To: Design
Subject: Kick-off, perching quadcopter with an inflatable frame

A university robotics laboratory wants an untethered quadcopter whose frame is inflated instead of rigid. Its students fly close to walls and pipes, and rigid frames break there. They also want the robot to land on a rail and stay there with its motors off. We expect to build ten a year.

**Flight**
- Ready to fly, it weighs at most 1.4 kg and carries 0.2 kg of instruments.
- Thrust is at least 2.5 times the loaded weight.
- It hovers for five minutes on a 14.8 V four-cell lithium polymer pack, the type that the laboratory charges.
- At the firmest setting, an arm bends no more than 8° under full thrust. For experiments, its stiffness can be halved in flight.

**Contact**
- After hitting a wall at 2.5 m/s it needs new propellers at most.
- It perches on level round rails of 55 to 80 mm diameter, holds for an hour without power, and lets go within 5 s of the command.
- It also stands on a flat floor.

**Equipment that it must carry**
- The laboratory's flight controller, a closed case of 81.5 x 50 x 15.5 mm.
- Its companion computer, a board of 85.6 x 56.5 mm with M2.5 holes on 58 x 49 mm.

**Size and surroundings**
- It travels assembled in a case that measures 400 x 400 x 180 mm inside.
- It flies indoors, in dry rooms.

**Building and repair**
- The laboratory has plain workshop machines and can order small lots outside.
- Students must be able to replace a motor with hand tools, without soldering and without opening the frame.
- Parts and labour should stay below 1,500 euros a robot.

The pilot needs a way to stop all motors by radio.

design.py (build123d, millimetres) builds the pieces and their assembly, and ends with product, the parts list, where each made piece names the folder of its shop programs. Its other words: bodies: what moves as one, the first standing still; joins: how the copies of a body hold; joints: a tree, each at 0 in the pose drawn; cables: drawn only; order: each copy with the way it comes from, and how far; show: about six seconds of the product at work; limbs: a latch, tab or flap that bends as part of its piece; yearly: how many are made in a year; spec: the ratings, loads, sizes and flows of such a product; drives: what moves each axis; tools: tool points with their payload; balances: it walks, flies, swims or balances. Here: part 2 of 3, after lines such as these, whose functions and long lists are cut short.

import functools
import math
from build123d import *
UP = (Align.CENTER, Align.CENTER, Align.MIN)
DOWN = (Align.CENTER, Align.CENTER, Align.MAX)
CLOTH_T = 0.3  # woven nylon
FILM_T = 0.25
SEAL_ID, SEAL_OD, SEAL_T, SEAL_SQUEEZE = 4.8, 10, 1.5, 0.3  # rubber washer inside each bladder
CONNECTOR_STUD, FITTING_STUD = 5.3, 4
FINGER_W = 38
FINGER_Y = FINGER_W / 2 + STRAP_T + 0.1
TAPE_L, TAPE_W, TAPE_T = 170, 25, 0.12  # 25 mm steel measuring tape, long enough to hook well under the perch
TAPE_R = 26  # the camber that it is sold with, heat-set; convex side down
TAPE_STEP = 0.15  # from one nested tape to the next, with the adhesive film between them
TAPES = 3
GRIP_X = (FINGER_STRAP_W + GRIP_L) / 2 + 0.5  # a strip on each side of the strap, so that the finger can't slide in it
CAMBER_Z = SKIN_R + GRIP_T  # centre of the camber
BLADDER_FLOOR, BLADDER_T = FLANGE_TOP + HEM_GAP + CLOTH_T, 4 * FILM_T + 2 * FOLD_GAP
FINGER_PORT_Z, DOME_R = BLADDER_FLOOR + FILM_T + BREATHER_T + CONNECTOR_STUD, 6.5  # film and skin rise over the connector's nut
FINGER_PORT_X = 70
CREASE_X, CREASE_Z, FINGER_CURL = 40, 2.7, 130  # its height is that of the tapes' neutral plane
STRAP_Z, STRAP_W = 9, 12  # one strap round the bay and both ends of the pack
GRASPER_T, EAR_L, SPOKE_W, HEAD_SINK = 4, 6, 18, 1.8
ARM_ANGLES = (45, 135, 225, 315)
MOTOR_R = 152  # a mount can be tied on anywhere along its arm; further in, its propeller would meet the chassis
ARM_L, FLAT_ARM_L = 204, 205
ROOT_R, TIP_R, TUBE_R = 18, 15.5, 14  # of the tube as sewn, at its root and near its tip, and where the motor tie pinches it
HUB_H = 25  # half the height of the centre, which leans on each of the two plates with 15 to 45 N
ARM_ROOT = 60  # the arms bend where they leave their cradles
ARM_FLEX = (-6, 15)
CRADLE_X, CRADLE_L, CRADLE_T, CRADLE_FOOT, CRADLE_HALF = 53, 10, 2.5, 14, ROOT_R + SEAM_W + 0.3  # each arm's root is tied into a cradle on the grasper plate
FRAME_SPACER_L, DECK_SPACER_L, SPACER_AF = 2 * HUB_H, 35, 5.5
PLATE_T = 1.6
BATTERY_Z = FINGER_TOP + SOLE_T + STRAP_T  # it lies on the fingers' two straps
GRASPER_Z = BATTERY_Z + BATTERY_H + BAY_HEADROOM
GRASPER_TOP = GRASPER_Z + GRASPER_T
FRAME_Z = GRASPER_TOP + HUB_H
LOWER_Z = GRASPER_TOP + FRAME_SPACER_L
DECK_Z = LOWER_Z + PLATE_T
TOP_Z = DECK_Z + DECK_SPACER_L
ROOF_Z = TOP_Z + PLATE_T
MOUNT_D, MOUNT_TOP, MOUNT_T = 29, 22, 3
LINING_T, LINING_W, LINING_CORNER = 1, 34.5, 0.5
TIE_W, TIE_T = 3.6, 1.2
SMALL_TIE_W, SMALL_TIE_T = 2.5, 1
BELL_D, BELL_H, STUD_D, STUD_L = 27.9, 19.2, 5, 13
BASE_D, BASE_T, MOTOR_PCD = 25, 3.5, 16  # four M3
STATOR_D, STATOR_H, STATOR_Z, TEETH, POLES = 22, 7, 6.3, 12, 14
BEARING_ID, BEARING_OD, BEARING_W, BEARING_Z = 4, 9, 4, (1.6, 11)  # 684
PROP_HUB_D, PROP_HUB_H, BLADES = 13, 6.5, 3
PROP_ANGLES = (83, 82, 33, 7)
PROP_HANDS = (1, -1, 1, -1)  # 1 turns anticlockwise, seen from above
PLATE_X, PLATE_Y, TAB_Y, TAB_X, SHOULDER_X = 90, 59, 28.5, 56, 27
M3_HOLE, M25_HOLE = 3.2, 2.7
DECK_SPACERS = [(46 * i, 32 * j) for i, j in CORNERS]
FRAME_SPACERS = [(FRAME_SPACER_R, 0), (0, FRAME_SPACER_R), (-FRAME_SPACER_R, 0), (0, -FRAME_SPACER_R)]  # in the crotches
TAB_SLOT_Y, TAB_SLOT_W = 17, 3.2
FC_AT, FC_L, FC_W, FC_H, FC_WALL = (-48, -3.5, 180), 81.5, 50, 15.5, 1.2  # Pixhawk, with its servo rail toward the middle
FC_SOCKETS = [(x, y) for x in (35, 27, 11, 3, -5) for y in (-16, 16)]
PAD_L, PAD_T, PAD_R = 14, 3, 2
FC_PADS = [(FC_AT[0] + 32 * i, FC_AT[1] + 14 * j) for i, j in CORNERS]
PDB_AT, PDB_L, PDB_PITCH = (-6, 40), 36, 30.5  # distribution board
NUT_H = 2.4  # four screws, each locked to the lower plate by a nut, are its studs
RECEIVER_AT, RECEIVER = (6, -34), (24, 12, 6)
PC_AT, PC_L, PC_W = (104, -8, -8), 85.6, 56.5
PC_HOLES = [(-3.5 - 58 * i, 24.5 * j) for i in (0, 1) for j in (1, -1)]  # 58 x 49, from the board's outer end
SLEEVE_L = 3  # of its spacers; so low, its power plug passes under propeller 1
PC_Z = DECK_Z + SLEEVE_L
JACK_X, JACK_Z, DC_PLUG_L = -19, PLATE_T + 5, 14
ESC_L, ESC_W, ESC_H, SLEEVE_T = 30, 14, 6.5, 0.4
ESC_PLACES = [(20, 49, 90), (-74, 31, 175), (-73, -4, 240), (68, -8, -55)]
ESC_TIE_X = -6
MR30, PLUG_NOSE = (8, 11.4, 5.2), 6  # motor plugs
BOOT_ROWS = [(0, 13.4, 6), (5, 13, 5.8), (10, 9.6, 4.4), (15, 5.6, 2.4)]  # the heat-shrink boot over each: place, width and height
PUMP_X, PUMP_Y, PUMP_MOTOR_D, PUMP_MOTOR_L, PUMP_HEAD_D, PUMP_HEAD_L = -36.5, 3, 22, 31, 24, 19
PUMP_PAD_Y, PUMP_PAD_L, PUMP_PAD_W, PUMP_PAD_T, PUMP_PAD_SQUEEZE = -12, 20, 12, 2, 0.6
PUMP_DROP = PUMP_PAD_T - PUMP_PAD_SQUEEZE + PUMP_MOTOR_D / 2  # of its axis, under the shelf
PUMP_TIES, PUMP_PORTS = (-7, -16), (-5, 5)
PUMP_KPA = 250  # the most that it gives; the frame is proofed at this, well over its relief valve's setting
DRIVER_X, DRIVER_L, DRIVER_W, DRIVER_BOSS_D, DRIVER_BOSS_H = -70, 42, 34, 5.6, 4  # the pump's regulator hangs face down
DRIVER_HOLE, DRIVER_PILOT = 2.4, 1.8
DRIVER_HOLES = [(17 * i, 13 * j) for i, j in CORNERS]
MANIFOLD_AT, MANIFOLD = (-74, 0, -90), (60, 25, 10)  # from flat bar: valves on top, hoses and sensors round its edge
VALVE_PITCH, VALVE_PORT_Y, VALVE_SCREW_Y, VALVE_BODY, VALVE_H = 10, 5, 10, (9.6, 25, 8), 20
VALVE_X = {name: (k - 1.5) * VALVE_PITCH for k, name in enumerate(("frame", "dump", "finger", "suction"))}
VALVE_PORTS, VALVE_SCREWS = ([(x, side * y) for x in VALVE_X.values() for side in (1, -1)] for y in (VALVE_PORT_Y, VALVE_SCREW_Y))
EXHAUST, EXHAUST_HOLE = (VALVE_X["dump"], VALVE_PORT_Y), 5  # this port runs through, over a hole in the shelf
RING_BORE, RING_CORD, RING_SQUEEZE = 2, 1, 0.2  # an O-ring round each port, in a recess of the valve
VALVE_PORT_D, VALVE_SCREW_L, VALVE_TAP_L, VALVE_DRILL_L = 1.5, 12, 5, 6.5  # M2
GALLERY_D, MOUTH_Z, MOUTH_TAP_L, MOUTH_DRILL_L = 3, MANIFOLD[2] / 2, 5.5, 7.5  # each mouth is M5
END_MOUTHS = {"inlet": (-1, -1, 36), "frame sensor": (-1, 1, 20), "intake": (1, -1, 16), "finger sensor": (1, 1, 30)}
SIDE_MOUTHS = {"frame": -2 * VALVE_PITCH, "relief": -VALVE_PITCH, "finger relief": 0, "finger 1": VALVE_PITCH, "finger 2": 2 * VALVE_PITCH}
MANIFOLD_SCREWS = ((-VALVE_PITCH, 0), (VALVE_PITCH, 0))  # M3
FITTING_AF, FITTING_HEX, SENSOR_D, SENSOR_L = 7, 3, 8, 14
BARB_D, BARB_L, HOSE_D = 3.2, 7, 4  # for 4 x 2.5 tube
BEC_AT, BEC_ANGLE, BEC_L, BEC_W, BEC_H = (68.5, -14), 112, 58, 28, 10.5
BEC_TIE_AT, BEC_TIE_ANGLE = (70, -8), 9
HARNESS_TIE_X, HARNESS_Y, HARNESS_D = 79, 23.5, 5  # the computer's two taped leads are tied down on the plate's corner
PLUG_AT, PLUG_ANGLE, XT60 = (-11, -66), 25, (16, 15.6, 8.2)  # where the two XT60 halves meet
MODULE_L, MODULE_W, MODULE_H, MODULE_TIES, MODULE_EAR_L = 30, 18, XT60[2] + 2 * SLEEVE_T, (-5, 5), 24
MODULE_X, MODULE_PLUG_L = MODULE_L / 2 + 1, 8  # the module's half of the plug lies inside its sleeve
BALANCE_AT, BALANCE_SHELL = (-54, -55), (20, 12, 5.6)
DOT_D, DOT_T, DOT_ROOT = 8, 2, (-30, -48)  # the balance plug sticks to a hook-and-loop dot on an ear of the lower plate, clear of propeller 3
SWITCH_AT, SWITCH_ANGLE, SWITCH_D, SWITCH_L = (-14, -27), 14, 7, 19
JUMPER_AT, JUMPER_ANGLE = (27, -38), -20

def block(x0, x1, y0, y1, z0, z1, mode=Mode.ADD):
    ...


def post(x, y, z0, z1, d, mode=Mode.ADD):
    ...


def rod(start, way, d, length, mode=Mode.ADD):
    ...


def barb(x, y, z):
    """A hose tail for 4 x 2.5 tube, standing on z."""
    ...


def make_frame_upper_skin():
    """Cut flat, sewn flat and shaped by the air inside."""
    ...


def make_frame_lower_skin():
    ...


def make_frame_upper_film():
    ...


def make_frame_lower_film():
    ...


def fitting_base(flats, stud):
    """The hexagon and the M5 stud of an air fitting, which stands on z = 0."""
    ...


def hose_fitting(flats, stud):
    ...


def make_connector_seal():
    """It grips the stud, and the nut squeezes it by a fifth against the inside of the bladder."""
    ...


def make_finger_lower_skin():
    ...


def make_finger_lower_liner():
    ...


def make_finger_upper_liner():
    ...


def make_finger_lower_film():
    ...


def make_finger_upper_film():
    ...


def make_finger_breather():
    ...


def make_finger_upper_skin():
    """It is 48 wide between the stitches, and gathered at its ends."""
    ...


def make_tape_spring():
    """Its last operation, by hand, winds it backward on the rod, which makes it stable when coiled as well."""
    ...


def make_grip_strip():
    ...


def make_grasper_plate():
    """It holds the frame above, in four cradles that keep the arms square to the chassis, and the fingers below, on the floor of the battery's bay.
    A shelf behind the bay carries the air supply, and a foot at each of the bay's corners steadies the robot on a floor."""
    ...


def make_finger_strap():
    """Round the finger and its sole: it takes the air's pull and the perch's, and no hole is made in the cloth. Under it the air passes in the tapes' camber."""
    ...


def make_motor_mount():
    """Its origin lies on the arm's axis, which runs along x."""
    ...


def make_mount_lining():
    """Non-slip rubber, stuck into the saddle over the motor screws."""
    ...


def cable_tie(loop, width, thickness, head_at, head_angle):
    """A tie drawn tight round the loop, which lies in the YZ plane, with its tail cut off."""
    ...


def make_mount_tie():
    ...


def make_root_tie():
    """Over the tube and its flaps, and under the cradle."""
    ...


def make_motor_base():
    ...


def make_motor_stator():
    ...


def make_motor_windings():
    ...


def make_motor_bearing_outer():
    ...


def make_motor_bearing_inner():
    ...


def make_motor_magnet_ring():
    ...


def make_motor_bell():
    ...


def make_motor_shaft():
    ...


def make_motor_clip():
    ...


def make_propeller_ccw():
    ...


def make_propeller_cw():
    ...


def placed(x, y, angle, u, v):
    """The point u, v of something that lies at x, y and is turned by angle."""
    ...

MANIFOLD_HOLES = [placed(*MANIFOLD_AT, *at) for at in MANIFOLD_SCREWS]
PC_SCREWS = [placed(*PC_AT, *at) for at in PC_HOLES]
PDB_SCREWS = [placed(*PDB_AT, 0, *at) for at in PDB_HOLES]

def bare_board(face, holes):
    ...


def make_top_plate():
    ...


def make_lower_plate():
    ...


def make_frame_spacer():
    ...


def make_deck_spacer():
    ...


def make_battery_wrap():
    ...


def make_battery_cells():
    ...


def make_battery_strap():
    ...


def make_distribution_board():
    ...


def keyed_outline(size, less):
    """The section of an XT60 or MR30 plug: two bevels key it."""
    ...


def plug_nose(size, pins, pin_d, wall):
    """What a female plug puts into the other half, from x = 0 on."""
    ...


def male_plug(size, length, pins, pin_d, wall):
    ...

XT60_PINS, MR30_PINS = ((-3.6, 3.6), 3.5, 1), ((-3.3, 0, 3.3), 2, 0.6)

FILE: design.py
def make_battery_plug():
    length, width, height = XT60
    with BuildPart() as plug:
        extrude(keyed_outline(XT60, 0), amount=-length)
        add(plug_nose(XT60, *XT60_PINS))
        with Locations((-length / 2, 0, 0)):
            with GridLocations(0.15 * length, 0, 4, 1):  # grip ribs
                for side in (1, -1):
                    block(-0.03 * length, 0.03 * length, -0.32 * width, 0.25 * width, side * (height / 2 - 0.4), side * height, Mode.SUBTRACT)
    return plug.part


def make_module_plug():
    return male_plug(XT60, MODULE_PLUG_L, *XT60_PINS)


def make_motor_plug():
    """Its boot is shrunk down on the motor's three leads."""
    with BuildPart() as plug:
        for x, width, height in BOOT_ROWS:
            with BuildSketch(Plane.YZ.offset(-x)):
                RectangleRounded(width, height, 0.42 * height)
        loft()
        add(plug_nose(MR30, *MR30_PINS))
    return plug.part


def sleeve(length, width, height, radius=1.6):
    """Heat-shrink tube along x, lying on z = 0."""
    with BuildPart() as tubing:
        with BuildSketch(Plane.YZ.shift_origin((0, 0, height / 2))):
            RectangleRounded(width, height, radius)
            RectangleRounded(width - 2 * SLEEVE_T, height - 2 * SLEEVE_T, radius - SLEEVE_T, mode=Mode.SUBTRACT)
        extrude(amount=length / 2, both=True)
    return tubing.part


def make_module_sleeve():
    with BuildPart() as tubing:
        add(sleeve(MODULE_L, MODULE_W, MODULE_H, 1.2))
        block(-3, 3, -MODULE_W, 0, 3.4, 7, Mode.SUBTRACT)  # cut open at the socket
    return tubing.part


def make_module_board():
    with BuildPart() as board:
        block(MODULE_PLUG_L - MODULE_X, MODULE_L / 2 - 1, -MODULE_W / 2 + SLEEVE_T, MODULE_W / 2 - SLEEVE_T, 2, 3.4)
        block(-5, 1, -6, -2, SLEEVE_T, 2)  # current shunt
        block(-6, 0, 0, 6, 3.4, MODULE_H - SLEEVE_T)  # 5 V converter's coil
        block(-3, 3, SLEEVE_T - MODULE_W / 2, -3.5, 3.4, 7)  # socket for the flight controller
    return board.part


def make_module_tie():
    """Round the module and the plate's ear: the two ties take the pull of the battery plug."""
    with BuildSketch() as loop:
        with Locations((0, (MODULE_H - PLATE_T) / 2)):
            Rectangle(MODULE_W, MODULE_H + PLATE_T)
    return cable_tie(loop.sketch, SMALL_TIE_W, SMALL_TIE_T, (0, -PLATE_T - 0.1), 0)


def make_balance_plug():
    """JST-XH, five poles, in a grip shell; its leads enter at +x."""
    length, width, height = BALANCE_SHELL
    with BuildPart() as plug:
        Box(length, width, height)
        fillet(plug.edges().filter_by(Axis.X), 1)
        block(-length / 2 - 6, -length / 2, -4.6, 4.6, -2, 2)
        for y in (-2.5, 2.5):
            block(-length / 2, length / 2, y - 0.5, y + 0.5, height / 2 - 0.6, height, Mode.SUBTRACT)
    return plug.part


def make_balance_dot():
    with BuildPart() as dot:
        post(0, 0, 0, DOT_T, DOT_D)
    return dot.part


def make_esc_sleeve():
    return sleeve(ESC_L, ESC_W, ESC_H, 1.8)


def make_esc_board():
    """With the motor's MR30 socket on its outer end."""
    socket = ESC_L / 2 - MR30[0]
    with BuildPart() as board:
        block(-ESC_L / 2 + 1, socket, -ESC_W / 2 + SLEEVE_T, ESC_W / 2 - SLEEVE_T, 1.8, 3.2)
        with Locations((1, 0, 0)):
            with GridLocations(5, 4, 2, 3):  # the six transistors of the bridge
                block(-1.7, 1.7, -1.5, 1.5, SLEEVE_T, 1.8)
        block(-2, 3, -2.5, 2.5, 3.2, 4.2)
        with Locations((-9, 0, 0)):
            with GridLocations(4, 4, 2, 3):
                block(-1.6, 1.6, -1.2, 1.2, 3.2, ESC_H - SLEEVE_T)
        with Locations(Location((ESC_L / 2, 0, ESC_H / 2), (0, 0, 180))):
            add(male_plug(MR30, MR30[0], *MR30_PINS))
    return board.part


def make_esc_tie():
    with BuildSketch() as loop:
        Polygon((-ESC_W / 2, 0), (ESC_W / 2, 0), (ESC_W / 2, ESC_H + PLATE_T), (-ESC_W / 2, ESC_H + PLATE_T), align=None)
    return cable_tie(loop.sketch, SMALL_TIE_W, SMALL_TIE_T, (0, -0.1), 0)


def make_bec_sleeve():
    return sleeve(BEC_L, BEC_W, BEC_H)


def make_bec_board():
    with BuildPart() as board:
        block(-22, 23, -BEC_W / 2 + SLEEVE_T, BEC_W / 2 - SLEEVE_T, 1.6, 3)
        block(-15, 15, -9, 9, SLEEVE_T, 1.6)
        with Locations((10, -9, 0)):
            with GridLocations(3.5, 3, 3, 2):
                block(-1, 1, -0.6, 0.6, 3, 3.8)
    return board.part


def make_bec_capacitor():
    with BuildPart() as can:
        rod((0, -6, 0), (0, 1, 0), BEC_H - SLEEVE_T - 3, 12)
        fillet(can.edges().filter_by(GeomType.CIRCLE), 0.7)
        block(-1.5, 1.5, -5, 5, -(BEC_H - SLEEVE_T - 3) / 2, 0)
    return can.part


def make_bec_coil():
    with BuildPart() as coil:
        Box(10, 10, 5, align=UP)
        chamfer(coil.edges().filter_by(Axis.Z), 1.5)
    return coil.part


def make_bec_heat_sink():
    with BuildPart() as sink:
        Box(10, 22, 5, align=UP)
        with GridLocations(3, 0, 3, 1):
            block(-0.8, 0.8, -12, 12, 1.5, 6, Mode.SUBTRACT)
    return sink.part


def make_bec_header():
    with BuildPart() as header:
        block(-1.25, 1.25, -7.6, 7.6, 0, 2.5)
        with GridLocations(0, 2.54, 1, 6):
            block(-3, 9, -0.32, 0.32, 1, 1.64)
    return header.part


def make_bec_jumper():
    with BuildPart() as plug:
        Box(12, 5, 2.6, align=UP)
        with GridLocations(0, 2.54, 1, 2):
            block(-5, -2, -0.7, 0.7, 2, 3, Mode.SUBTRACT)
    return plug.part


def make_bec_tie():
    """Through the top plate's window and round its end; y runs along the plate."""
    with BuildSketch() as loop:
        Polygon((-20.7, -PLATE_T), (20.7, -PLATE_T), (20.7, 0.2), (11, BEC_H), (-18.6, BEC_H), (-20.7, 0.2), align=None)
    return cable_tie(loop.sketch, TIE_W, TIE_T, (20.8, -0.7), 90)


def make_harness_tie():
    """Through the top plate's slot, round its edge and over the computer's leads."""
    slot, high = TAB_SLOT_Y + TAB_SLOT_W / 2, HARNESS_D / 2
    with BuildSketch() as loop:
        Polygon((slot, -PLATE_T), (TAB_Y, -PLATE_T), (TAB_Y, 0), (HARNESS_Y + high, 1.7 * high), (HARNESS_Y, 2.2 * high), (HARNESS_Y - high, 1.7 * high), (slot, 0), align=None)
    return cable_tie(loop.sketch, SMALL_TIE_W, SMALL_TIE_T, (TAB_Y + 0.1, -PLATE_T / 2), 90)


def make_dc_plug():
    """5.5 x 2.1 barrel plug along y."""
    with BuildPart() as plug:
        rod((0, 0, 0), (0, 1, 0), 8.5, DC_PLUG_L - 3)
        fillet(plug.edges().filter_by(GeomType.CIRCLE), 1)
        rod((0, 0, 0), (0, 1, 0), 6, DC_PLUG_L)
        rod((0, 0, 0), (0, -1, 0), 5.5, 9)
    return plug.part


# ---------------------------------------------------------------- control


def make_fc_case():
    with BuildPart() as case:
        with BuildSketch():
            RectangleRounded(FC_L, FC_W, 3)
        extrude(amount=FC_H)
        chamfer(case.faces().sort_by(Axis.Z)[-1].edges(), 0.8)
        block(-FC_L / 2 + FC_WALL + 1, FC_L / 2 - FC_WALL - 1, -FC_W / 2 + FC_WALL, FC_W / 2 - FC_WALL, FC_WALL, FC_H - FC_WALL, Mode.SUBTRACT)
        block(-FC_L, 0, -19, 19, 5, FC_H - 2, Mode.SUBTRACT)  # the servo rail's mouth
        with Locations(*FC_SOCKETS):
            block(-2, 2, -5, 5, 5, FC_H, Mode.SUBTRACT)
        post(19, 0, FC_H - 0.4, FC_H, 7, Mode.SUBTRACT)  # status light
    return case.part


def make_fc_board():
    with BuildPart() as board:
        block(-FC_L / 2 + FC_WALL + 1, FC_L / 2 - FC_WALL - 1, -FC_W / 2 + FC_WALL, FC_W / 2 - FC_WALL, 3.4, 5)
        block(-20, -6, -7, 7, 5, 6.4)  # processor
        with GridLocations(8, 0, 3, 1):  # gyroscopes, compass and barometer
            block(10, 14, -2, 2, 5, 6)
        block(-32, -29.5, -18, 18, 5, 12.6)
        with GridLocations(0, 2.54, 1, 14):
            for z in (6.3, 8.8, 11.3):
                block(-39, -32, -0.32, 0.32, z - 0.32, z + 0.32)
    return board.part


def make_fc_socket():
    with BuildPart() as socket:
        Box(4, 10, FC_H - 5, align=UP)
        block(-1.3, 1.3, -4.3, 4.3, FC_H - 8, FC_H, Mode.SUBTRACT)
    return socket.part


def make_fc_pad():
    with BuildPart() as pad:
        with BuildSketch():
            RectangleRounded(PAD_L, PAD_L, PAD_R)
        extrude(amount=PAD_T)
    return pad.part


def make_computer_board():
    """Its origin is the middle of the outer end."""
    with BuildPart() as board:
        with BuildSketch():
            RectangleRounded(PC_L, PC_W, 3, align=(Align.MAX, Align.CENTER))
            with Locations(*PC_HOLES):
                Circle(M25_HOLE / 2, mode=Mode.SUBTRACT)
        extrude(amount=PLATE_T)
        for x, y, size in ((-36, 0, 17), (-54, 8, 12), (-54, -8, 12), (-15, 2, 8)):  # processor, memory and power chips
            block(x - size / 2, x + size / 2, y - size / 2, y + size / 2, PLATE_T, PLATE_T + 1.4)
    return board.part


def make_computer_heat_sink():
    with BuildPart() as sink:
        block(-65, -7, -19, 13, 0, 11)
        with Locations((0, -3, 0)):
            with GridLocations(0, 2.4, 1, 13):
                block(-70, 0, -0.75, 0.75, 2, 12, Mode.SUBTRACT)
    return sink.part


def socket_shell(depth, width, height, mouths):
    """A shielded socket whose mouths, each (width, floor, roof), face -x."""
    with BuildPart() as shell:
        block(0, depth, -width / 2, width / 2, 0, height)
        for wide, low, high in mouths:
            block(0, 0.7 * depth, -wide / 2, wide / 2, low, high, Mode.SUBTRACT)
    return shell.part


def make_computer_usb():
    return socket_shell(17, 14.5, 15.6, ((12.5, 1.2, 6.3), (12.5, 9.5, 14.6)))


def make_computer_ethernet():
    return socket_shell(21, 16, 13.5, ((12, 2.5, 10.5),))


def make_computer_hdmi():
    return socket_shell(11, 15, 6, ((14, 0.8, 5.3),))


def make_computer_serial():
    with BuildPart() as socket:
        Box(4, 14, 4.5, align=UP)
        block(-1.2, 1.2, -6, 6, 1.5, 5, Mode.SUBTRACT)
    return socket.part


def make_computer_header():
    with BuildPart() as header:
        Box(50.8, 5, 2.5, align=UP)
        with GridLocations(2.54, 2.54, 20, 2):
            Box(0.64, 0.64, 8.5, align=UP)
    return header.part


def make_computer_jack():
    with BuildPart() as jack:
        block(-4.5, 4.5, -13, 0, -5, 5)
        rod((0, 0, 0), (0, -1, 0), 5.5, 9.5, Mode.SUBTRACT)
    return jack.part


def make_receiver():
    with BuildPart() as receiver:
        Box(*RECEIVER, align=UP)
        fillet(receiver.edges().filter_by(Axis.X), 1.2)
        post(5, 0, RECEIVER[2], RECEIVER[2] + 0.6, 2.5)  # bind button
    return receiver.part


def make_arming_switch():
    """A lit push button at the origin, with its sleeved tail toward -x."""
    with BuildPart() as switch:
        post(0, 0, 0, 5, SWITCH_D + 1)
        post(0, 0, 5, 7, SWITCH_D - 2)
        fillet(switch.edges().group_by(Axis.Z)[-1], 1.2)
        with BuildSketch(Plane.YZ.shift_origin((0, 0, 2.2))):
            RectangleRounded(SWITCH_D - 1, 4.4, 1.8)
        extrude(amount=-SWITCH_L)
    return switch.part


# ---------------------------------------------------------------- air supply


def make_pump_motor():
    """The pump's origin lies on its axis, where the motor meets the head."""
    with BuildPart() as motor:
        rod((0, 0, 0), (0, -1, 0), PUMP_MOTOR_D, PUMP_MOTOR_L - 2)
        fillet(motor.edges().filter_by(GeomType.CIRCLE).sort_by(Axis.Y)[0], 1)
        rod((0, 0, 0), (0, -1, 0), 7, PUMP_MOTOR_L)
    return motor.part


def make_pump_head():
    with BuildPart() as head:
        rod((0, 0, 0), (0, 1, 0), PUMP_HEAD_D, PUMP_HEAD_L)
        fillet(head.edges().filter_by(GeomType.CIRCLE), 1)
        rod((0, 2, 0), (0, 1, 0), 18, 7, Mode.SUBTRACT)  # crank case
        rod((0, 11, 0), (0, 1, 0), 16, 4, Mode.SUBTRACT)  # diaphragm chamber
        with Locations(Location((0, PUMP_HEAD_L, 0), (-90, 0, 0))):
            for x in PUMP_PORTS:
                barb(x, 0, 0)
                post(x, 0, -5, BARB_L, 1.6, Mode.SUBTRACT)
    return head.part


def make_pump_pad():
    with BuildPart() as pad:
        with BuildSketch():
            RectangleRounded(PUMP_PAD_L, PUMP_PAD_W, PAD_R)
        extrude(amount=PUMP_PAD_T)
    return pad.part


def make_pump_tie():
    """Round the pump's motor and through the shelf: it draws the pump into its pad."""
    with BuildSketch() as loop:
        Circle(PUMP_MOTOR_D / 2)
        Rectangle(PUMP_MOTOR_D, PUMP_DROP + GRASPER_T, align=(Align.CENTER, Align.MIN))
    return cable_tie(loop.sketch, TIE_W, TIE_T, (PUMP_MOTOR_D / 2 + 0.1, 1), 90)


def driver_outline():
    with BuildSketch() as outline:
        RectangleRounded(DRIVER_L, DRIVER_W, 2)
    return outline.sketch


def make_pump_regulator():
    return bare_board(driver_outline(), [(*at, DRIVER_HOLE) for at in DRIVER_HOLES])


def mouth(name):
    """A mouth of the manifold: its middle, with z pointing out of it."""
    if name in SIDE_MOUTHS:
        return Location((SIDE_MOUTHS[name], MANIFOLD[1] / 2, MOUTH_Z), (-90, 0, 0))
    way, row, _ = END_MOUTHS[name]
    return Plane((way * MANIFOLD[0] / 2, row * VALVE_PORT_Y, MOUTH_Z), x_dir=(0, 1, 0), z_dir=(way, 0, 0)).location


def drilled(x, y, z, d, depth):
    """A blind hole down from z, with the drill's point."""
    post(x, y, z, z - depth, d, Mode.SUBTRACT)
    with Locations((x, y, z - depth)):
        Cone(0, d / 2, 0.3 * d, align=DOWN, mode=Mode.SUBTRACT)


def make_manifold():
    """The pump's outlet reaches the frame, the open air and the fingers through a valve each; a fourth turns its intake from the air to the fingers.
    Each of the four galleries is drilled from an end, and the fitting in its mouth closes it."""
    height = MANIFOLD[2]
    with BuildPart() as manifold:
        Box(*MANIFOLD, align=UP)
        for name in (*END_MOUTHS, *SIDE_MOUTHS):
            with Locations(mouth(name)):
                post(0, 0, 0, -MOUTH_TAP_L, 5, Mode.SUBTRACT)  # M5
                drilled(0, 0, 0, 4.2, MOUTH_DRILL_L)
                if name in END_MOUTHS:
                    drilled(0, 0, 0, GALLERY_D, END_MOUTHS[name][2])
        for port in VALVE_PORTS:
            post(*port, 0 if port == EXHAUST else MOUTH_Z, height, VALVE_PORT_D, Mode.SUBTRACT)
        for x, y in VALVE_SCREWS:
            post(x, y, height - VALVE_TAP_L, height, 2, Mode.SUBTRACT)  # M2
            drilled(x, y, height, 1.6, VALVE_DRILL_L)
        for x, y in MANIFOLD_SCREWS:
            post(x, y, 0, height, 3, Mode.SUBTRACT)  # M3
    return manifold.part


def make_relief_valve():
    with BuildPart() as valve:
        add(fitting_base(FITTING_AF, FITTING_STUD))
        post(0, 0, FITTING_HEX, 12, FITTING_AF - 0.4)
        post(0, 0, -FITTING_STUD, 3, 1.6, Mode.SUBTRACT)
        rod((0, -4, 8), (0, 1, 0), 1.5, 8, Mode.SUBTRACT)
    return valve.part


def solenoid_valve(vented):
    """Drawn switched on. Switched off it shuts its inlet; a vented one then opens its outlet to the air. Two screws draw it down on two O-rings."""
    width, length, height = VALVE_BODY
    with BuildPart() as valve:
        Box(*VALVE_BODY, align=UP)
        block(-width / 2, width / 2, 3.5 - VALVE_SCREW_Y, VALVE_SCREW_Y - 3.5, height, VALVE_H)  # coil
        fillet(valve.edges().filter_by(Axis.Z), 1)
        for side in (1, -1):
            post(0, side * VALVE_SCREW_Y, 0, height, 2.4, Mode.SUBTRACT)
            post(0, side * VALVE_PORT_Y, 0, RING_CORD - RING_SQUEEZE, RING_BORE + 2 * RING_CORD + 0.1, Mode.SUBTRACT)
            post(0, side * VALVE_PORT_Y, 0, 4, VALVE_PORT_D, Mode.SUBTRACT)
        rod((0, -VALVE_PORT_Y, 3), (0, 1, 0), 1.4, 2 * VALVE_PORT_Y, Mode.SUBTRACT)
        if vented:
            rod((1.5, 0, 3), (1, 0, 0), 1.4, width, Mode.SUBTRACT)
    return valve.part


def make_shut_off_valve():
    return solenoid_valve(vented=False)


def make_suction_valve():
    return solenoid_valve(vented=True)


def make_valve_seal():
    with BuildPart() as seal:
        Torus((RING_BORE + RING_CORD) / 2, RING_CORD / 2)
    return seal.part


def make_pressure_sensor():
    """Its lead leaves the end of its can."""
    with BuildPart() as sensor:
        add(fitting_base(FITTING_AF, FITTING_STUD))
        post(0, 0, FITTING_HEX, SENSOR_L, SENSOR_D - 1.2)
        post(0, 0, FITTING_HEX + 3, SENSOR_L - 1, SENSOR_D)
        post(0, 0, -FITTING_STUD, 1, 1.6, Mode.SUBTRACT)
    return sensor.part


# ---------------------------------------------------------------- standard parts


def button_screw(length):
    """ISO 7380, M3."""
    with BuildPart() as screw:
        with BuildSketch(Plane.XZ):
            with BuildLine():
                dome = ThreePointArc((2.85, 0.25), (2.2, 1.1), (1.15, 1.65))
                Polyline(dome @ 1, (0, 1.65), (0, -length), (1.15, -length), (1.5, 0.35 - length), (1.5, 0), (2.85, 0), dome @ 0)
            make_face()
        revolve(axis=Axis.Z)
        with BuildSketch(Plane.XY.offset(0.6)):
            RegularPolygon(1, 6, major_radius=False)
        extrude(amount=2, mode=Mode.SUBTRACT)
    return screw.part


def pan_screw(d, length, head_d, head_h):
    with BuildPart() as screw:
        post(0, 0, 0, head_h, head_d)
        fillet(screw.edges().group_by(Axis.Z)[-1], 0.5 * head_h)
        post(0, 0, 0, -length, d)
        with PolarLocations(0, 2, 0, 180):
            block(-0.25 * head_d, 0.25 * head_d, -0.25, 0.25, head_h / 2, head_h, Mode.SUBTRACT)
    return screw.part


def cap_screw(d, length, head_d, key):
    """ISO 4762."""
    with BuildPart() as screw:
        post(0, 0, 0, d, head_d)
        post(0, 0, 0, -length, d)
        with BuildSketch(Plane.XY.offset(d)):
            RegularPolygon(key / 2, 6, major_radius=False)
        extrude(amount=-0.55 * d, mode=Mode.SUBTRACT)
    return screw.part


def nut(d, flats, height, collar=0):
    with BuildPart() as hexagon:
        post(0, 0, 0, height, 1.17 * flats)
        chamfer(hexagon.edges().filter_by(GeomType.CIRCLE), 0.08 * flats)
        with BuildSketch():
            RegularPolygon(flats / 2, 6, major_radius=False)
        extrude(amount=height, mode=Mode.INTERSECT)
        if collar:
            with Locations((0, 0, height)):
                Cone(0.47 * flats, 0.4 * flats, collar, align=UP)
        post(0, 0, 0, height + collar, d, Mode.SUBTRACT)
    return hexagon.part


def ring(bore, outside, z0, z1):
    with BuildPart() as part:
        post(0, 0, z0, z1, outside)
        post(0, 0, z0, z1, bore, Mode.SUBTRACT)
    return part.part


# ---------------------------------------------------------------- places


def at(x, y, z, angle=0):
    return Location((x, y, z), (0, 0, angle))


FLIP = Location((0, 0, 0), (180, 0, 0))
FRAME = at(0, 0, FRAME_Z, ARM_ANGLES[0])
MOUNTS = [at(0, 0, FRAME_Z, angle) * at(MOTOR_R, 0, 0) for angle in ARM_ANGLES]
MOTORS = [mount * at(0, 0, MOUNT_TOP) for mount in MOUNTS]
ROTORS = [motor * at(0, 0, 0, blade - arm) for motor, blade, arm in zip(MOTORS, PROP_ANGLES, ARM_ANGLES)]
FINGERS = [at(0, side * FINGER_Y, 0) for side in (1, -1)]
PORTS = [at(0, 0, LOWER_Z - CLOTH_T, 30)] + [finger * at(FINGER_PORT_X, 0, FINGER_PORT_Z) for finger in FINGERS]
WASHER_T, THIN_NUT_H = 1, 2.5
WASHER_TOP = -FILM_T - SEAL_T + SEAL_SQUEEZE
BATTERY = at(0, 0, BATTERY_Z)
FC = at(*FC_AT[:2], DECK_Z + PAD_T, FC_AT[2])
PC = at(*PC_AT[:2], PC_Z, PC_AT[2])
PDB = at(*PDB_AT, DECK_Z + NUT_H)
JACK = PC * at(JACK_X, PC_W / 2 + 1, JACK_Z)
ESCS = [at(x, y, LOWER_Z - ESC_H, angle) for x, y, angle in ESC_PLACES]
PLUG = at(*PLUG_AT, DECK_Z + MODULE_H / 2, PLUG_ANGLE)
MODULE = PLUG * at(MODULE_X, 0, -MODULE_H / 2)
BALANCE = at(*BALANCE_AT, DECK_Z + DOT_T + BALANCE_SHELL[2] / 2)
MOTOR_PLUGS = [esc * at(ESC_L / 2, 0, ESC_H / 2, 180) for esc in ESCS]
BEC = at(*BEC_AT, ROOF_Z, BEC_ANGLE)
PUMP = at(PUMP_X, PUMP_Y, GRASPER_Z - PUMP_DROP)
DRIVER = at(DRIVER_X, 0, GRASPER_Z - DRIVER_BOSS_H, 90) * FLIP
VALVES = at(*MANIFOLD_AT[:2], GRASPER_TOP, MANIFOLD_AT[2])
VALVE_SEATS = {name: VALVES * at(x, 0, MANIFOLD[2]) for name, x in VALVE_X.items()}
MOUTHS = {name: VALVES * mouth(name) for name in (*END_MOUTHS, *SIDE_MOUTHS)}
BARBS, SENSORS = ("inlet", "intake", "frame", "finger 1", "finger 2"), ("frame sensor", "finger sensor")
SWITCH = at(*SWITCH_AT, ROOF_Z, SWITCH_ANGLE)
JUMPER = at(*JUMPER_AT, ROOF_Z, JUMPER_ANGLE)

if __name__ == "__main__":
    screw6, screw8, screw10 = button_screw(6), button_screw(8), button_screw(10)
    connector, washer, thin_nut = hose_fitting(8, CONNECTOR_STUD), ring(5.3, 10, 0, WASHER_T), nut(5, 8, THIN_NUT_H)
    tape, inner_ring, outer_ring = make_tape_spring(), make_motor_bearing_inner(), make_motor_bearing_outer()

    def each(piece, places):
        return [place * piece for place in places]

    assembly = Compound(children=[
        at(0, 0, LOWER_Z) * make_lower_plate(),  # Lower plate-1
        at(0, 0, TOP_Z) * make_top_plate(),  # Top plate-1
        *each(make_deck_spacer(), [at(x, y, DECK_Z, 90) for x, y in DECK_SPACERS]),  # Deck spacer
        *each(make_frame_spacer(), [at(x, y, GRASPER_TOP, 90 * (x == 0)) for x, y in FRAME_SPACERS]),  # Frame spacer
        *each(screw6, [at(x, y, ROOF_Z) for x, y in DECK_SPACERS]),  # Top screw
        *each(screw6, [at(x, y, LOWER_Z) * FLIP for x, y in DECK_SPACERS]),  # Deck screw
        *each(screw6, [at(x, y, DECK_Z) for x, y in FRAME_SPACERS]),  # Frame screw
        FRAME * make_frame_upper_skin(),  # Frame upper skin-1
        FRAME * make_frame_lower_skin(),  # Frame lower skin-1
        FRAME * make_frame_upper_film(),  # Frame upper film-1
        FRAME * make_frame_lower_film(),  # Frame lower film-1
        *each(connector, PORTS),  # Air connector
        *each(make_connector_seal(), [port * at(0, 0, -FILM_T - SEAL_T) for port in PORTS]),  # Connector seal
        *each(washer, [port * at(0, 0, WASHER_TOP - WASHER_T) for port in PORTS]),  # Connector washer
        *each(thin_nut, [port * at(0, 0, WASHER_TOP - WASHER_T - THIN_NUT_H) for port in PORTS]),  # Connector nut

        *each(make_root_tie(), [at(0, 0, FRAME_Z, angle) * at(CRADLE_X, 0, 0) for angle in ARM_ANGLES]),  # Root tie
        *each(make_motor_mount(), MOUNTS),  # Motor mount
        *each(make_mount_lining(), [mount * at(0, 0, TUBE_R + LINING_T) * FLIP for mount in MOUNTS]),  # Mount lining
        *each(make_mount_tie(), MOUNTS),  # Mount tie
        *each(screw6, [motor * at(0, 0, -MOUNT_T, angle) * at(MOTOR_PCD / 2, 0, 0) * FLIP for motor in MOTORS for angle in ARM_ANGLES]),  # Motor screw
        *each(make_motor_base(), MOTORS),  # Motor base
        *each(make_motor_stator(), MOTORS),  # Motor stator
        *each(make_motor_windings(), MOTORS),  # Motor windings
        *each(outer_ring, [motor * at(0, 0, z) for motor in MOTORS for z in BEARING_Z]),  # Motor bearing outer ring
        *each(inner_ring, [rotor * at(0, 0, z) for rotor in ROTORS for z in BEARING_Z]),  # Motor bearing inner ring
        *each(make_motor_shaft(), ROTORS),  # Motor shaft
        *each(make_motor_clip(), [rotor * at(0, 0, BEARING_Z[0] - 0.6) for rotor in ROTORS]),  # Motor clip
        *each(make_motor_magnet_ring(), ROTORS),  # Motor magnet ring
        *each(make_motor_bell(), ROTORS),  # Motor bell
        *each(make_propeller_ccw(), [rotor * at(0, 0, BELL_H) for rotor in ROTORS[0::2]]),  # Propeller CCW
        *each(make_propeller_cw(), [rotor * at(0, 0, BELL_H) for rotor in ROTORS[1::2]]),  # Propeller CW
        *each(nut(5, 8, 4.7, 1.5), [rotor * at(0, 0, BELL_H + PROP_HUB_H) for rotor in ROTORS]),  # Propeller nut
        at(0, 0, GRASPER_Z) * make_grasper_plate(),  # Grasper plate-1
        *each(screw8, [at(x, y, GRASPER_Z + HEAD_SINK) * FLIP for x, y in FRAME_SPACERS]),  # Grasper screw
        *each(make_finger_upper_skin(), FINGERS),  # Finger upper skin
        *each(make_finger_upper_film(), FINGERS),  # Finger upper film
        *each(make_finger_breather(), [finger * at(0, 0, BLADDER_FLOOR + FILM_T) for finger in FINGERS]),  # Finger breather
        *each(make_finger_lower_film(), FINGERS),  # Finger lower film
        *each(make_finger_upper_liner(), FINGERS),  # Finger upper liner
        *each(tape, [finger * at(0, 0, CAMBER_Z - TAPE_R - TAPE_T - 0.02 + k * TAPE_STEP) for finger in FINGERS for k in range(TAPES)]),  # Tape spring
        *each(make_finger_lower_liner(), FINGERS),  # Finger lower liner
        *each(make_finger_lower_skin(), FINGERS),  # Finger lower skin
        *each(make_grip_strip(), [finger * at(way * GRIP_X, 0, 0) for finger in FINGERS for way in (1, -1)]),  # Grip strip
        *each(make_finger_strap(), FINGERS),  # Finger strap
        *each(make_pump_pad(), [at(x, y, GRASPER_Z - PUMP_PAD_T) for x, y in FRAME_SPACERS[1::2]]),  # Battery pad
        BATTERY * make_battery_wrap(),  # Battery wrap-1
        BATTERY * make_battery_cells(),  # Battery cells-1
        BATTERY * at(0, 0, STRAP_Z) * make_battery_strap(),  # Battery strap-1
        PLUG * make_battery_plug(),  # Battery plug-1
        BALANCE * make_balance_plug(),  # Balance plug-1
        at(*BALANCE_AT, DECK_Z) * make_balance_dot(),  # Balance dot-1
        PLUG * make_module_plug(),  # Power module plug-1
        MODULE * make_module_board(),  # Power module board-1
        MODULE * make_module_sleeve(),  # Power module sleeve-1
        *each(make_module_tie(), [MODULE * at(x, 0, 0) for x in MODULE_TIES]),  # Power module tie
        *each(make_esc_sleeve(), ESCS),  # Speed controller sleeve
        *each(make_esc_board(), ESCS),  # Speed controller board
        *each(make_esc_tie(), [esc * at(ESC_TIE_X, 0, 0) for esc in ESCS]),  # Speed controller tie
        *each(make_motor_plug(), MOTOR_PLUGS),  # Motor plug
        PDB * make_distribution_board(),  # Distribution board-1
        *each(screw10, [at(x, y, LOWER_Z) * FLIP for x, y in PDB_SCREWS]),  # Distribution screw
        *each(nut(3, 5.5, NUT_H), [at(x, y, z) for z in (DECK_Z, DECK_Z + NUT_H + PLATE_T) for x, y in PDB_SCREWS]),  # Distribution nut
        BEC * make_bec_sleeve(),  # Regulator sleeve-1
        BEC * make_bec_board(),  # Regulator board-1
        *each(make_bec_capacitor(), [BEC * at(u, v, (BEC_H - SLEEVE_T + 3) / 2) for u, v in ((13, 3.5), (-1, -5.5))]),  # Regulator capacitor
        BEC * at(0, 7, 3) * make_bec_coil(),  # Regulator coil-1
        BEC * at(-15, 0, 3) * make_bec_heat_sink(),  # Regulator heat sink-1
        BEC * at(21.5, 3, 3) * make_bec_header(),  # Regulator header-1
        JUMPER * make_bec_jumper(),  # Regulator switch-1
        at(*BEC_TIE_AT, ROOF_Z, BEC_TIE_ANGLE - 90) * make_bec_tie(),  # Regulator tie-1
        at(HARNESS_TIE_X, 0, ROOF_Z) * make_harness_tie(),  # Harness tie-1
        SWITCH * make_arming_switch(),  # Arming switch-1
        *each(make_fc_pad(), [at(x, y, DECK_Z) for x, y in FC_PADS]),  # Controller pad
        FC * make_fc_case(),  # Flight controller case-1
        FC * make_fc_board(),  # Flight controller board-1
        *each(make_fc_socket(), [FC * at(x, y, 5) for x, y in FC_SOCKETS]),  # Flight controller socket
        at(*RECEIVER_AT, DECK_Z) * make_receiver(),  # Receiver-1
        *each(ring(2.7, 5, 0, SLEEVE_L), [at(x, y, DECK_Z) for x, y in PC_SCREWS]),  # Computer spacer
        *each(pan_screw(2.5, 10, 5, 2.1), [at(x, y, PC_Z + PLATE_T) for x, y in PC_SCREWS]),  # Computer screw
        *each(nut(2.5, 5, 2), [at(x, y, LOWER_Z) * FLIP for x, y in PC_SCREWS]),  # Computer nut
        PC * make_computer_board(),  # Computer board-1
        PC * at(0, 0, PLATE_T + 1.4) * make_computer_heat_sink(),  # Computer heat sink-1
        *each(make_computer_usb(), [PC * at(-PC_L - 2, y, PLATE_T) for y in (-19, -1)]),  # Computer USB socket
        PC * at(-PC_L - 2, 18, PLATE_T) * make_computer_ethernet(),  # Computer network socket-1
        PC * at(-36, PC_W / 2 + 1, PLATE_T, -90) * make_computer_hdmi(),  # Computer display socket-1
        PC * at(-2.8, -12, PLATE_T) * make_computer_serial(),  # Computer serial socket-1
        PC * at(-32.5, -24.5, PLATE_T) * make_computer_header(),  # Computer header-1
        JACK * make_computer_jack(),  # Computer power socket-1
        JACK * make_dc_plug(),  # Computer power plug-1
        at(PUMP_X, PUMP_PAD_Y, GRASPER_Z - PUMP_PAD_T, 90) * make_pump_pad(),  # Pump pad-1
        PUMP * make_pump_motor(),  # Pump motor-1
        PUMP * make_pump_head(),  # Pump head-1
        *each(make_pump_tie(), [PUMP * at(0, y - PUMP_Y, 0, 90) for y in PUMP_TIES]),  # Pump tie
        DRIVER * make_pump_regulator(),  # Pump regulator-1
        *each(pan_screw(2.2, 6.5, 4.2, 1.8), [DRIVER * at(x, y, PLATE_T) for x, y in DRIVER_HOLES]),  # Regulator screw
        VALVES * make_manifold(),  # Manifold-1
        *each(screw10, [at(x, y, GRASPER_Z) * FLIP for x, y in MANIFOLD_HOLES]),  # Manifold screw
        *each(hose_fitting(FITTING_AF, FITTING_STUD), [MOUTHS[name] for name in BARBS]),  # Hose barb
        *each(make_pressure_sensor(), [MOUTHS[name] for name in SENSORS]),  # Pressure sensor
        MOUTHS["relief"] * make_relief_valve(),  # Relief valve-1
        MOUTHS["finger relief"] * make_relief_valve(),  # Finger relief valve-1
        VALVE_SEATS["frame"] * make_shut_off_valve(),  # Frame valve-1
        VALVE_SEATS["dump"] * make_shut_off_valve(),  # Dump valve-1
        VALVE_SEATS["finger"] * make_shut_off_valve(),  # Finger valve-1
        VALVE_SEATS["suction"] * make_suction_valve(),  # Suction valve-1
        *each(make_valve_seal(), [VALVES * at(x, y, MANIFOLD[2] + (RING_CORD - RING_SQUEEZE) / 2) for x, y in VALVE_PORTS]),  # Valve seal
        *each(cap_screw(2, VALVE_SCREW_L, 3.8, 1.5), [VALVES * at(x, y, MANIFOLD[2] + VALVE_BODY[2]) for x, y in VALVE_SCREWS]),  # Valve screw
    ])


# ---------------------------------------------------------------- the product


def copies(name, count, first=1):
    return [f"{name}-{k}" for k in range(first, first + count)]


def point(place, x=0, y=0, z=0):
    return [round(v, 3) for v in (place * Location((x, y, z))).position]


def made(folder, material, finish, **more):
    return {"folder": folder, "material": material, "finish": finish, **more}


def bought(name, material, finish, grams, **more):
    return {"bought": name, "material": material, "finish": finish, "grams": grams, **more}


def thread(male, d, pitch, start, end):
    return {"male": male, "d": d, "pitch": pitch, "from": list(start), "to": list(end)}


def spacer_threads(d, pitch, length):
    return [thread(False, d, pitch, (0, 0, 0), (0, 0, 8)), thread(False, d, pitch, (0, 0, length), (0, 0, length - 8))]


def put(names, way=(0, 0, 1), travel=60):
    return {"put": [names] if isinstance(names, str) else names, "from": list(way), "travel": travel}


def group(name, *steps):
    return {"group": name, "steps": list(steps)}


BELOW = (0, 0, -1)
MOTOR = "brushless outrunner motor 2207, 2450 KV, 16.8 V 40 A, shaft M5"
PACK = "lithium polymer battery 4S 14.8 V 3300 mAh 50C with balance lead"
POWER_MODULE = "power module 180 A with current sensor, 5.3 V 3 A output and XT60"
ESC = "brushless speed controller 30 A, 40 A for 10 s, 2-4S, with MR30 socket"
UBEC = "switching regulator (BEC) 5 V / 6 V 8 A with switch lead"
PIXHAWK = "flight controller Pixhawk, 5 V 2 W"
UP_BOARD = "single-board computer UP, 5 V 13 W, with heat sink"
AIR_PUMP = f"micro diaphragm air pump 12 V 6 W, 5 l/min, {PUMP_KPA} kPa"
CONNECTOR_THREAD, STUB = ([thread(True, 5, 0.8, (0, 0, 0), (0, 0, -length))] for length in (CONNECTOR_STUD, FITTING_STUD))

PIECES = {
    "Lower plate": made("lower_plate", "FR4", "black"),
    "Top plate": made("top_plate", "FR4", "black"),
    "Frame upper skin": made("frame_upper_skin", "fabric", "black fabric"),
    "Frame lower skin": made("frame_lower_skin", "fabric", "black fabric"),
    "Frame upper film": made("frame_upper_film", "fabric", "#9cd3ee fabric"),
    "Frame lower film": made("frame_lower_film", "fabric", "#9cd3ee fabric"),
    "Connector seal": made("connector_seal", "rubber EPDM", "black rubber"),
    "Motor mount": made("motor_mount", "PA12", "black plastic"),
    "Mount lining": made("mount_lining", "rubber", "black rubber"),
    "Grasper plate": made("grasper_plate", "PA12", "dark grey plastic"),
    "Finger upper skin": made("finger_upper_skin", "fabric", "black fabric"),
    "Finger upper film": made("finger_upper_film", "fabric", "#9cd3ee fabric"),
    "Finger lower film": made("finger_lower_film", "fabric", "#9cd3ee fabric"),
    "Finger upper liner": made("finger_upper_liner", "fabric", "#1f4a32 fabric"),
    "Finger breather": made("finger_breather", "fabric", "white fabric"),
    "Tape spring": made("tape_spring", "spring steel", "yellow paint", flexible=True),  # cut from measuring tape, which is sold hardened, cambered and painted
    "Finger lower liner": made("finger_lower_liner", "fabric", "#1f4a32 fabric"),
    "Finger lower skin": made("finger_lower_skin", "fabric", "black fabric"),
    "Grip strip": made("grip_strip", "rubber", "black rubber"),
    "Controller pad": made("controller_pad", "foam", "dark grey foam"),
    "Pump pad": made("pump_pad", "foam", "dark grey foam"),
    "Battery pad": made("pump_pad", "foam", "dark grey foam"),
    "Pump regulator": made("pump_regulator", "FR4", "green"),
    "Manifold": made("manifold", "aluminium 6061-T6", "black anodised"),
    "Deck spacer": bought("hexagon standoff M3 x 35, female-female, 5.5 across flats, brass", "brass", "brass", 7, threads=spacer_threads(3, 0.5, DECK_SPACER_L)),
    "Frame spacer": bought("hexagon standoff M3 x 50, female-female, 5.5 across flats, brass", "brass", "brass", 10.2, threads=spacer_threads(3, 0.5, FRAME_SPACER_L)),
    "Computer spacer": bought("spacer sleeve 2.7 x 5 x 3, aluminium", "aluminium", "aluminium", 0.1),
    # Screws and plain nuts go on metal threads with thread locker, and the M5 air threads with sealant
    "Top screw": {"bought": "ISO7380 M3x6", "finish": "blackened steel"},
    "Deck screw": {"bought": "ISO7380 M3x6", "finish": "blackened steel"},
    "Frame screw": {"bought": "ISO7380 M3x6", "finish": "blackened steel"},
    "Motor screw": {"bought": "ISO7380 M3x6", "finish": "blackened steel"},
    "Grasper screw": {"bought": "ISO7380 M3x8", "finish": "blackened steel"},
    "Distribution screw": {"bought": "ISO7380 M3x10", "finish": "blackened steel"},
    "Distribution nut": {"bought": "ISO4032 M3"},
    "Computer screw": {"bought": "ISO7045 M2.5x10", "finish": "brass"},
    "Computer nut": {"bought": "ISO4032 M2.5", "finish": "brass"},
    "Manifold screw": {"bought": "ISO7380 M3x10", "finish": "blackened steel"},
    "Valve screw": {"bought": "ISO4762 M2x12"},
    "Valve seal": {"bought": "ORING 2x1"},
    "Regulator screw": {"bought": "TAPPING 2.2x6.5"},
    "Propeller nut": {"bought": "ISO7040 M5", "finish": "#3d3350 paint"},
    "Connector washer": {"bought": "NYLON M5"},
    "Connector nut": {"bought": "ISO4035 M5"},
    "Air connector": bought("hose barb fitting M5, hose 2.5 mm, straight, nylon", "PA6", "black plastic", 0.3, threads=CONNECTOR_THREAD),
    "Hose barb": bought("hose barb fitting M5, hose 2.5 mm, straight, brass", "brass", "brass", 1.6, threads=STUB),
    "Mount tie": bought("cable tie 4.8 x 200, nylon, 220 N", "pa66", "black plastic", 0.9, flexible=True),
    **{name: bought("cable tie 3.6 x 200, nylon, 180 N", "pa66", "black plastic", 0.7, flexible=True) for name in ("Root tie", "Pump tie", "Regulator tie")},
    **{name: bought("cable tie 2.5 x 100, nylon, 80 N", "pa66", "black plastic", 0.2, flexible=True)
       for name in ("Speed controller tie", "Power module tie", "Harness tie")},
    "Finger strap": bought("hook-and-loop strap 38 x 150, rubber-faced", "fabric", "black fabric", 3.5, flexible=True),
    "Battery strap": bought("hook-and-loop strap 12 x 330, rubber-faced", "fabric", "black fabric", 3.5, flexible=True),
    "Balance dot": bought("hook-and-loop dot 8 mm, self-adhesive, both halves", "fabric", "black fabric", 0.1),
    "Motor base": bought(MOTOR, "aluminium 7075", "#7a3fb8 paint", 3.6, threads=[thread(False, 3, 0.5, (*p, 0), (*p, BASE_T)) for p in (placed(0, 0, a, MOTOR_PCD / 2, 0) for a in ARM_ANGLES)]),
    "Motor stator": bought(MOTOR, "silicon steel", "dark grey steel", 7),
    "Motor windings": bought(MOTOR, "copper", "copper", 5.5),
    "Motor bearing outer ring": bought(MOTOR, "bearing steel 100Cr6", "steel", 0.7),
    "Motor bearing inner ring": bought(MOTOR, "bearing steel 100Cr6", "steel", 0.3),
    "Motor shaft": bought(MOTOR, "titanium", "steel", 2.2, threads=[thread(True, 5, 0.8, (0, 0, BELL_H), (0, 0, BELL_H + STUD_L))]),
    "Motor clip": bought(MOTOR, "spring steel", "blackened steel", 0.1),
    "Motor magnet ring": bought(MOTOR, "steel and neodymium", "#5c2a96 paint", 9),
    "Motor bell": bought(MOTOR, "aluminium 7075", "#c08cf0 paint", 2.7),
    "Propeller CCW": bought("propeller 5 x 4, three blades, anticlockwise", "PC", "clear", 3.5),
    "Propeller CW": bought("propeller 5 x 4, three blades, clockwise", "PC", "clear", 3.5),
    "Battery wrap": bought(PACK, "PVC", "#2b2b30 plastic", 10),
    "Battery cells": bought(PACK, "lithium polymer", "aluminium", 305),
    "Battery plug": bought("XT60 plug, female, 60 A, 180 A in bursts", "PA6", "#f2b53a plastic", 4),
    "Distribution board": bought("power distribution board 36 x 36, 4 x 40 A, 200 A in bursts, 2-6S", "FR4", "black plastic", 8),
    "Motor plug": bought("MR30 plug, female, three poles, 30 A, 40 A in bursts, with heat-shrink boot", "PA6", "black plastic", 1.4),
    "Balance plug": bought("JST-XH balance plug, 5 poles, with grip shell", "PA6", "white plastic", 1.5),
    "Power module plug": bought(POWER_MODULE, "PA6", "#f2b53a plastic", 4),
    "Power module board": bought(POWER_MODULE, "FR4", "#30343a plastic", 7),
    "Power module sleeve": bought(POWER_MODULE, "PVC", "clear", 0.6),
    "Speed controller sleeve": bought(ESC, "polyolefin", "black plastic", 0.5),
    "Speed controller board": bought(ESC, "FR4", "#1d5c3a plastic", 7),
    "Regulator sleeve": bought(UBEC, "PVC", "clear", 2),
    "Regulator board": bought(UBEC, "FR4", "#1f9466 plastic", 6),
    "Regulator capacitor": bought(UBEC, "aluminium", "aluminium", 1),
    "Regulator coil": bought(UBEC, "ferrite", "dark grey plastic", 2.5),
    "Regulator heat sink": bought(UBEC, "aluminium", "aluminium", 2),
    "Regulator header": bought(UBEC, "brass", "steel", 0.4),
    "Regulator switch": bought("slide switch on a lead, 1 A", "PA6", "black plastic", 0.5),
    "Arming switch": bought("safety push button with light, on a lead, 3.3 V", "PA6", "black plastic", 2),
    "Flight controller case": bought(PIXHAWK, "ABS", "black plastic", 14),
    "Flight controller board": bought(PIXHAWK, "FR4", "#1d5c3a plastic", 21),
    "Flight controller socket": bought(PIXHAWK, "PA6", "#e6d8b8 plastic", 0.3),
    "Receiver": bought("radio receiver 2.4 GHz, SBUS, 5 V", "FR4", "black plastic", 3),
    "Computer board": bought(UP_BOARD, "FR4", "#24512f plastic", 30),
    "Computer heat sink": bought(UP_BOARD, "aluminium", "grey anodised", 28),
    "Computer USB socket": bought(UP_BOARD, "steel", "steel", 5),
    "Computer network socket": bought(UP_BOARD, "steel", "steel", 5),
    "Computer display socket": bought(UP_BOARD, "steel", "steel", 1.5),
    "Computer serial socket": bought(UP_BOARD, "PA6", "#f0ead0 plastic", 0.3),
    "Computer header": bought(UP_BOARD, "PA6", "black plastic", 2.5),
    "Computer power socket": bought(UP_BOARD, "PA6", "black plastic", 1.5),
    "Computer power plug": bought("DC barrel plug 5.5 x 2.1, 5 A", "PVC", "black plastic", 3),
    "Pump motor": bought(AIR_PUMP, "steel", "blackened steel", 46),
    "Pump head": bought(AIR_PUMP, "PPS", "dark grey plastic", 17),
    "Relief valve": bought("relief valve M5, 220 kPa", "brass", "brass", 4, threads=STUB),
    "Finger relief valve": bought("relief valve M5, 130 kPa", "brass", "brass", 4, threads=STUB),  # the fingers are filled to 110 at most, and proofed at 160
    **{name: bought("miniature solenoid valve 2/2, normally closed, tight both ways to 300 kPa, 12 V 1 W, manifold mount", "PBT", "black plastic", 5)
       for name in ("Frame valve", "Dump valve", "Finger valve")},
    "Suction valve": bought("miniature solenoid valve 3/2, universal, vacuum to 300 kPa, 12 V 1 W, manifold mount", "PBT", "black plastic", 5),
    "Pressure sensor": bought("analogue pressure sensor M5, -100 to 400 kPa, 5 V", "PBT", "dark grey plastic", 2.5, threads=STUB),
}

ARMS = range(1, 5)
STATOR = {k: [f"Motor base-{k}", f"Motor stator-{k}", f"Motor windings-{k}", *copies("Motor bearing outer ring", 2, 2 * k - 1)] for k in ARMS}
BELL = {k: [f"Motor bell-{k}", f"Motor magnet ring-{k}", f"Motor shaft-{k}", f"Motor clip-{k}", *copies("Motor bearing inner ring", 2, 2 * k - 1)] for k in ARMS}
PROPELLER = {k: f"Propeller {'CCW' if PROP_HANDS[k - 1] > 0 else 'CW'}-{(k + 1) // 2}" for k in ARMS}
MOTOR_SCREWS = {k: copies("Motor screw", 4, 4 * k - 3) for k in ARMS}
FRAME_SHEETS = ["Frame upper skin-1", "Frame upper film-1", "Frame lower film-1", "Frame lower skin-1"]
TAPE_STACK = {f: copies("Tape spring", TAPES, TAPES * (f - 1) + 1) for f in (1, 2)}  # from the lowest up
FINGER_SHEETS = {f: [f"Finger upper skin-{f}", f"Finger upper film-{f}", f"Finger breather-{f}", f"Finger lower film-{f}", f"Finger upper liner-{f}",
                     *reversed(TAPE_STACK[f]), f"Finger lower liner-{f}", f"Finger lower skin-{f}"] for f in (1, 2)}
SOLENOIDS = [f"{name.title()} valve-1" for name in VALVE_X]
ENDS = {1: "front", -1: "rear"}  # a finger's ends along x; the front one has the connector
GRIPS = {f: dict(zip(ENDS, copies("Grip strip", 2, 2 * f - 1))) for f in (1, 2)}


def port_parts(k):
    return [f"Air connector-{k}", f"Connector seal-{k}", f"Connector washer-{k}", f"Connector nut-{k}"]


def arm_hinge(k):
    angle = ARM_ANGLES[k - 1]
    return {"at": [*placed(0, 0, angle, ARM_ROOT, 0), FRAME_Z], "axis": [*placed(0, 0, angle, 0, -1), 0], "range": list(ARM_FLEX)}


def arm_limbs(k):
    corners = [placed(0, 0, ARM_ANGLES[k - 1] - ARM_ANGLES[0], u, v) for u, v in ((ARM_ROOT, -40), (ARM_L + 5, 40))]
    box = [[*(round(pick(c[i] for c in corners)) for i in (0, 1)), z] for pick, z in ((min, -HUB_H - 1), (max, HUB_H + 1))]
    return [{"name": f"{sheet} arm {k}", "of": sheet, "box": box, **arm_hinge(k), "after": {f"arm {k} flex": ARM_FLEX[1]}} for sheet in FRAME_SHEETS]


def finger_hinge(f, way):
    return {"at": point(FINGERS[f - 1], way * CREASE_X, 0, CREASE_Z), "axis": [0, way, 0], "range": [0, FINGER_CURL], "lifted": True}


def finger_limbs(f, way):
    """One free end of a finger, layer by layer from the top. None curls until the bladder gives way; the grip strip, inside the coil, and the layers under the connector lead."""
    def limb(piece, middle, curled):
        ends = sorted(way * (x - middle) for x in (CREASE_X, TAPE_L))
        return {"name": f"{piece} {ENDS[way]}", "of": piece, "box": [[ends[0], -FINGER_W, -1], [ends[1], FINGER_W, FINGER_PORT_Z + 1]],
                **finger_hinge(f, way), "after": {f"finger {f} curl": curled}}
    leading = FINGER_SHEETS[f][2:] if way * FINGER_PORT_X > 0 else []
    return [*(limb(sheet, 0, 0.1 if sheet in leading else FINGER_CURL) for sheet in FINGER_SHEETS[f]), limb(GRIPS[f][way], GRIP_X, 0.1)]


ARM_LIMBS = [limb for k in ARMS for limb in arm_limbs(k)]
FINGER_LIMBS = [limb for f in (1, 2) for way in (-1, 1) for limb in finger_limbs(f, way)]
ARM_JOINTS = [{"name": f"arm {k} flex", "type": "hinge", "on": "chassis", "moves": f"arm {k}", **arm_hinge(k), "flexes": f"Frame upper skin-1 arm {k}"} for k in ARMS]
FINGER_JOINTS = [{"name": f"finger {f} curl", "type": "hinge", "on": "chassis", "moves": f"finger {f} tip", **finger_hinge(f, 1), "flexes": f"Finger upper film-{f} {ENDS[1]}"} for f in (1, 2)]
ROTOR_JOINTS = [{"name": f"rotor {k}", "type": "hinge", "on": f"arm {k}", "moves": f"rotor {k}", "at": point(MOTORS[k - 1], z=STATOR_Z), "axis": [0, 0, 1]} for k in ARMS]
BODIES = {"chassis": ["Lower plate-1"],
          **{f"arm {k}": [f"Motor mount-{k}", f"Mount lining-{k}", f"Mount tie-{k}", *MOTOR_SCREWS[k], *STATOR[k]] for k in ARMS},
          **{f"rotor {k}": [*BELL[k], PROPELLER[k], f"Propeller nut-{k}"] for k in ARMS},
          **{f"finger {f} tip": port_parts(f + 1) for f in (1, 2)}}

JOINS = [
    ["Frame upper skin-1", "Frame lower skin-1", "sew"],
    ["Frame upper film-1", "Frame lower film-1", "weld"],  # heat-sealed
    *[[f"Root tie-{k}", other, "tie"] for k in ARMS for other in ("Frame upper skin-1", "Grasper plate-1")],
    *[[f"Mount tie-{k}", f"Motor mount-{k}", "tie"] for k in ARMS],
    *[[f"Mount lining-{k}", f"Motor mount-{k}", "glue"] for k in ARMS],
    *[join for f in (1, 2) for join in (
        [f"Finger upper film-{f}", f"Finger lower film-{f}", "weld"],  # heat-sealed
        [f"Finger upper liner-{f}", f"Finger lower liner-{f}", "weld"],  # heat-sealed
        [f"Finger upper skin-{f}", f"Finger upper liner-{f}", "sew"],  # these two are one seam through skins and liners, outside the bladder
        [f"Finger lower liner-{f}", f"Finger lower skin-{f}", "sew"],
        *[[tape, below, "glue"] for tape, below in zip(TAPE_STACK[f], [f"Finger lower liner-{f}", *TAPE_STACK[f]])],  # acrylic adhesive film, over TAPE_BOND_L in the middle
        [f"Finger upper film-{f}", f"Finger upper skin-{f}", "glue"],  # transfer tape along its crown, so that it can't creep as the finger coils
        [f"Finger breather-{f}", f"Finger lower film-{f}", "glue"],  # transfer tape
        *[[grip, f"Finger lower skin-{f}", "glue"] for grip in GRIPS[f].values()],
        *[[f"Finger strap-{f}", other, "tie"] for other in (f"Finger lower skin-{f}", "Grasper plate-1")])],
    *[[f"Speed controller tie-{k}", other, "tie"] for k in ARMS for other in (f"Speed controller sleeve-{k}", "Lower plate-1")],
    *[[tie, other, "tie"] for tie in copies("Pump tie", 2) for other in ("Pump motor-1", "Grasper plate-1")],
    *[[tie, other, "tie"] for tie in copies("Power module tie", 2) for other in ("Power module sleeve-1", "Lower plate-1")],
    *[["Battery strap-1", other, "tie"] for other in ("Battery wrap-1", "Grasper plate-1")],
    *[["Regulator tie-1", other, "tie"] for other in ("Regulator sleeve-1", "Top plate-1")],
    ["Harness tie-1", "Top plate-1", "tie"],
    *[["Balance dot-1", other, "glue"] for other in ("Balance plug-1", "Lower plate-1")],  # one half sticks to each, and the halves peel apart
    *[[pad, other, "glue"] for pad in copies("Controller pad", 4) for other in ("Flight controller case-1", "Lower plate-1")],  # adhesive foam
    ["Receiver-1", "Lower plate-1", "glue"],  # double-sided tape
    *[[part, "Top plate-1", "glue"] for part in ("Arming switch-1", "Regulator switch-1")],  # double-sided tape
    *[[pad, "Grasper plate-1", "glue"] for pad in ("Pump pad-1", *copies("Battery pad", 2))],  # adhesive foam
    *[[f"Computer {part}", "Computer board-1", "solder"] for part in ("USB socket-1", "USB socket-2", "network socket-1", "display socket-1", "serial socket-1", "header-1", "power socket-1")],
    ["Computer heat sink-1", "Computer board-1", "glue"],  # thermal adhesive
    ["Battery plug-1", "Power module plug-1", "press"],  # plugged by hand, and held by its spring contacts
    ["Computer power plug-1", "Computer power socket-1", "press"],  # plugged likewise
    *[[f"Motor plug-{k}", f"Speed controller board-{k}", "press"] for k in ARMS],  # plugged likewise
]
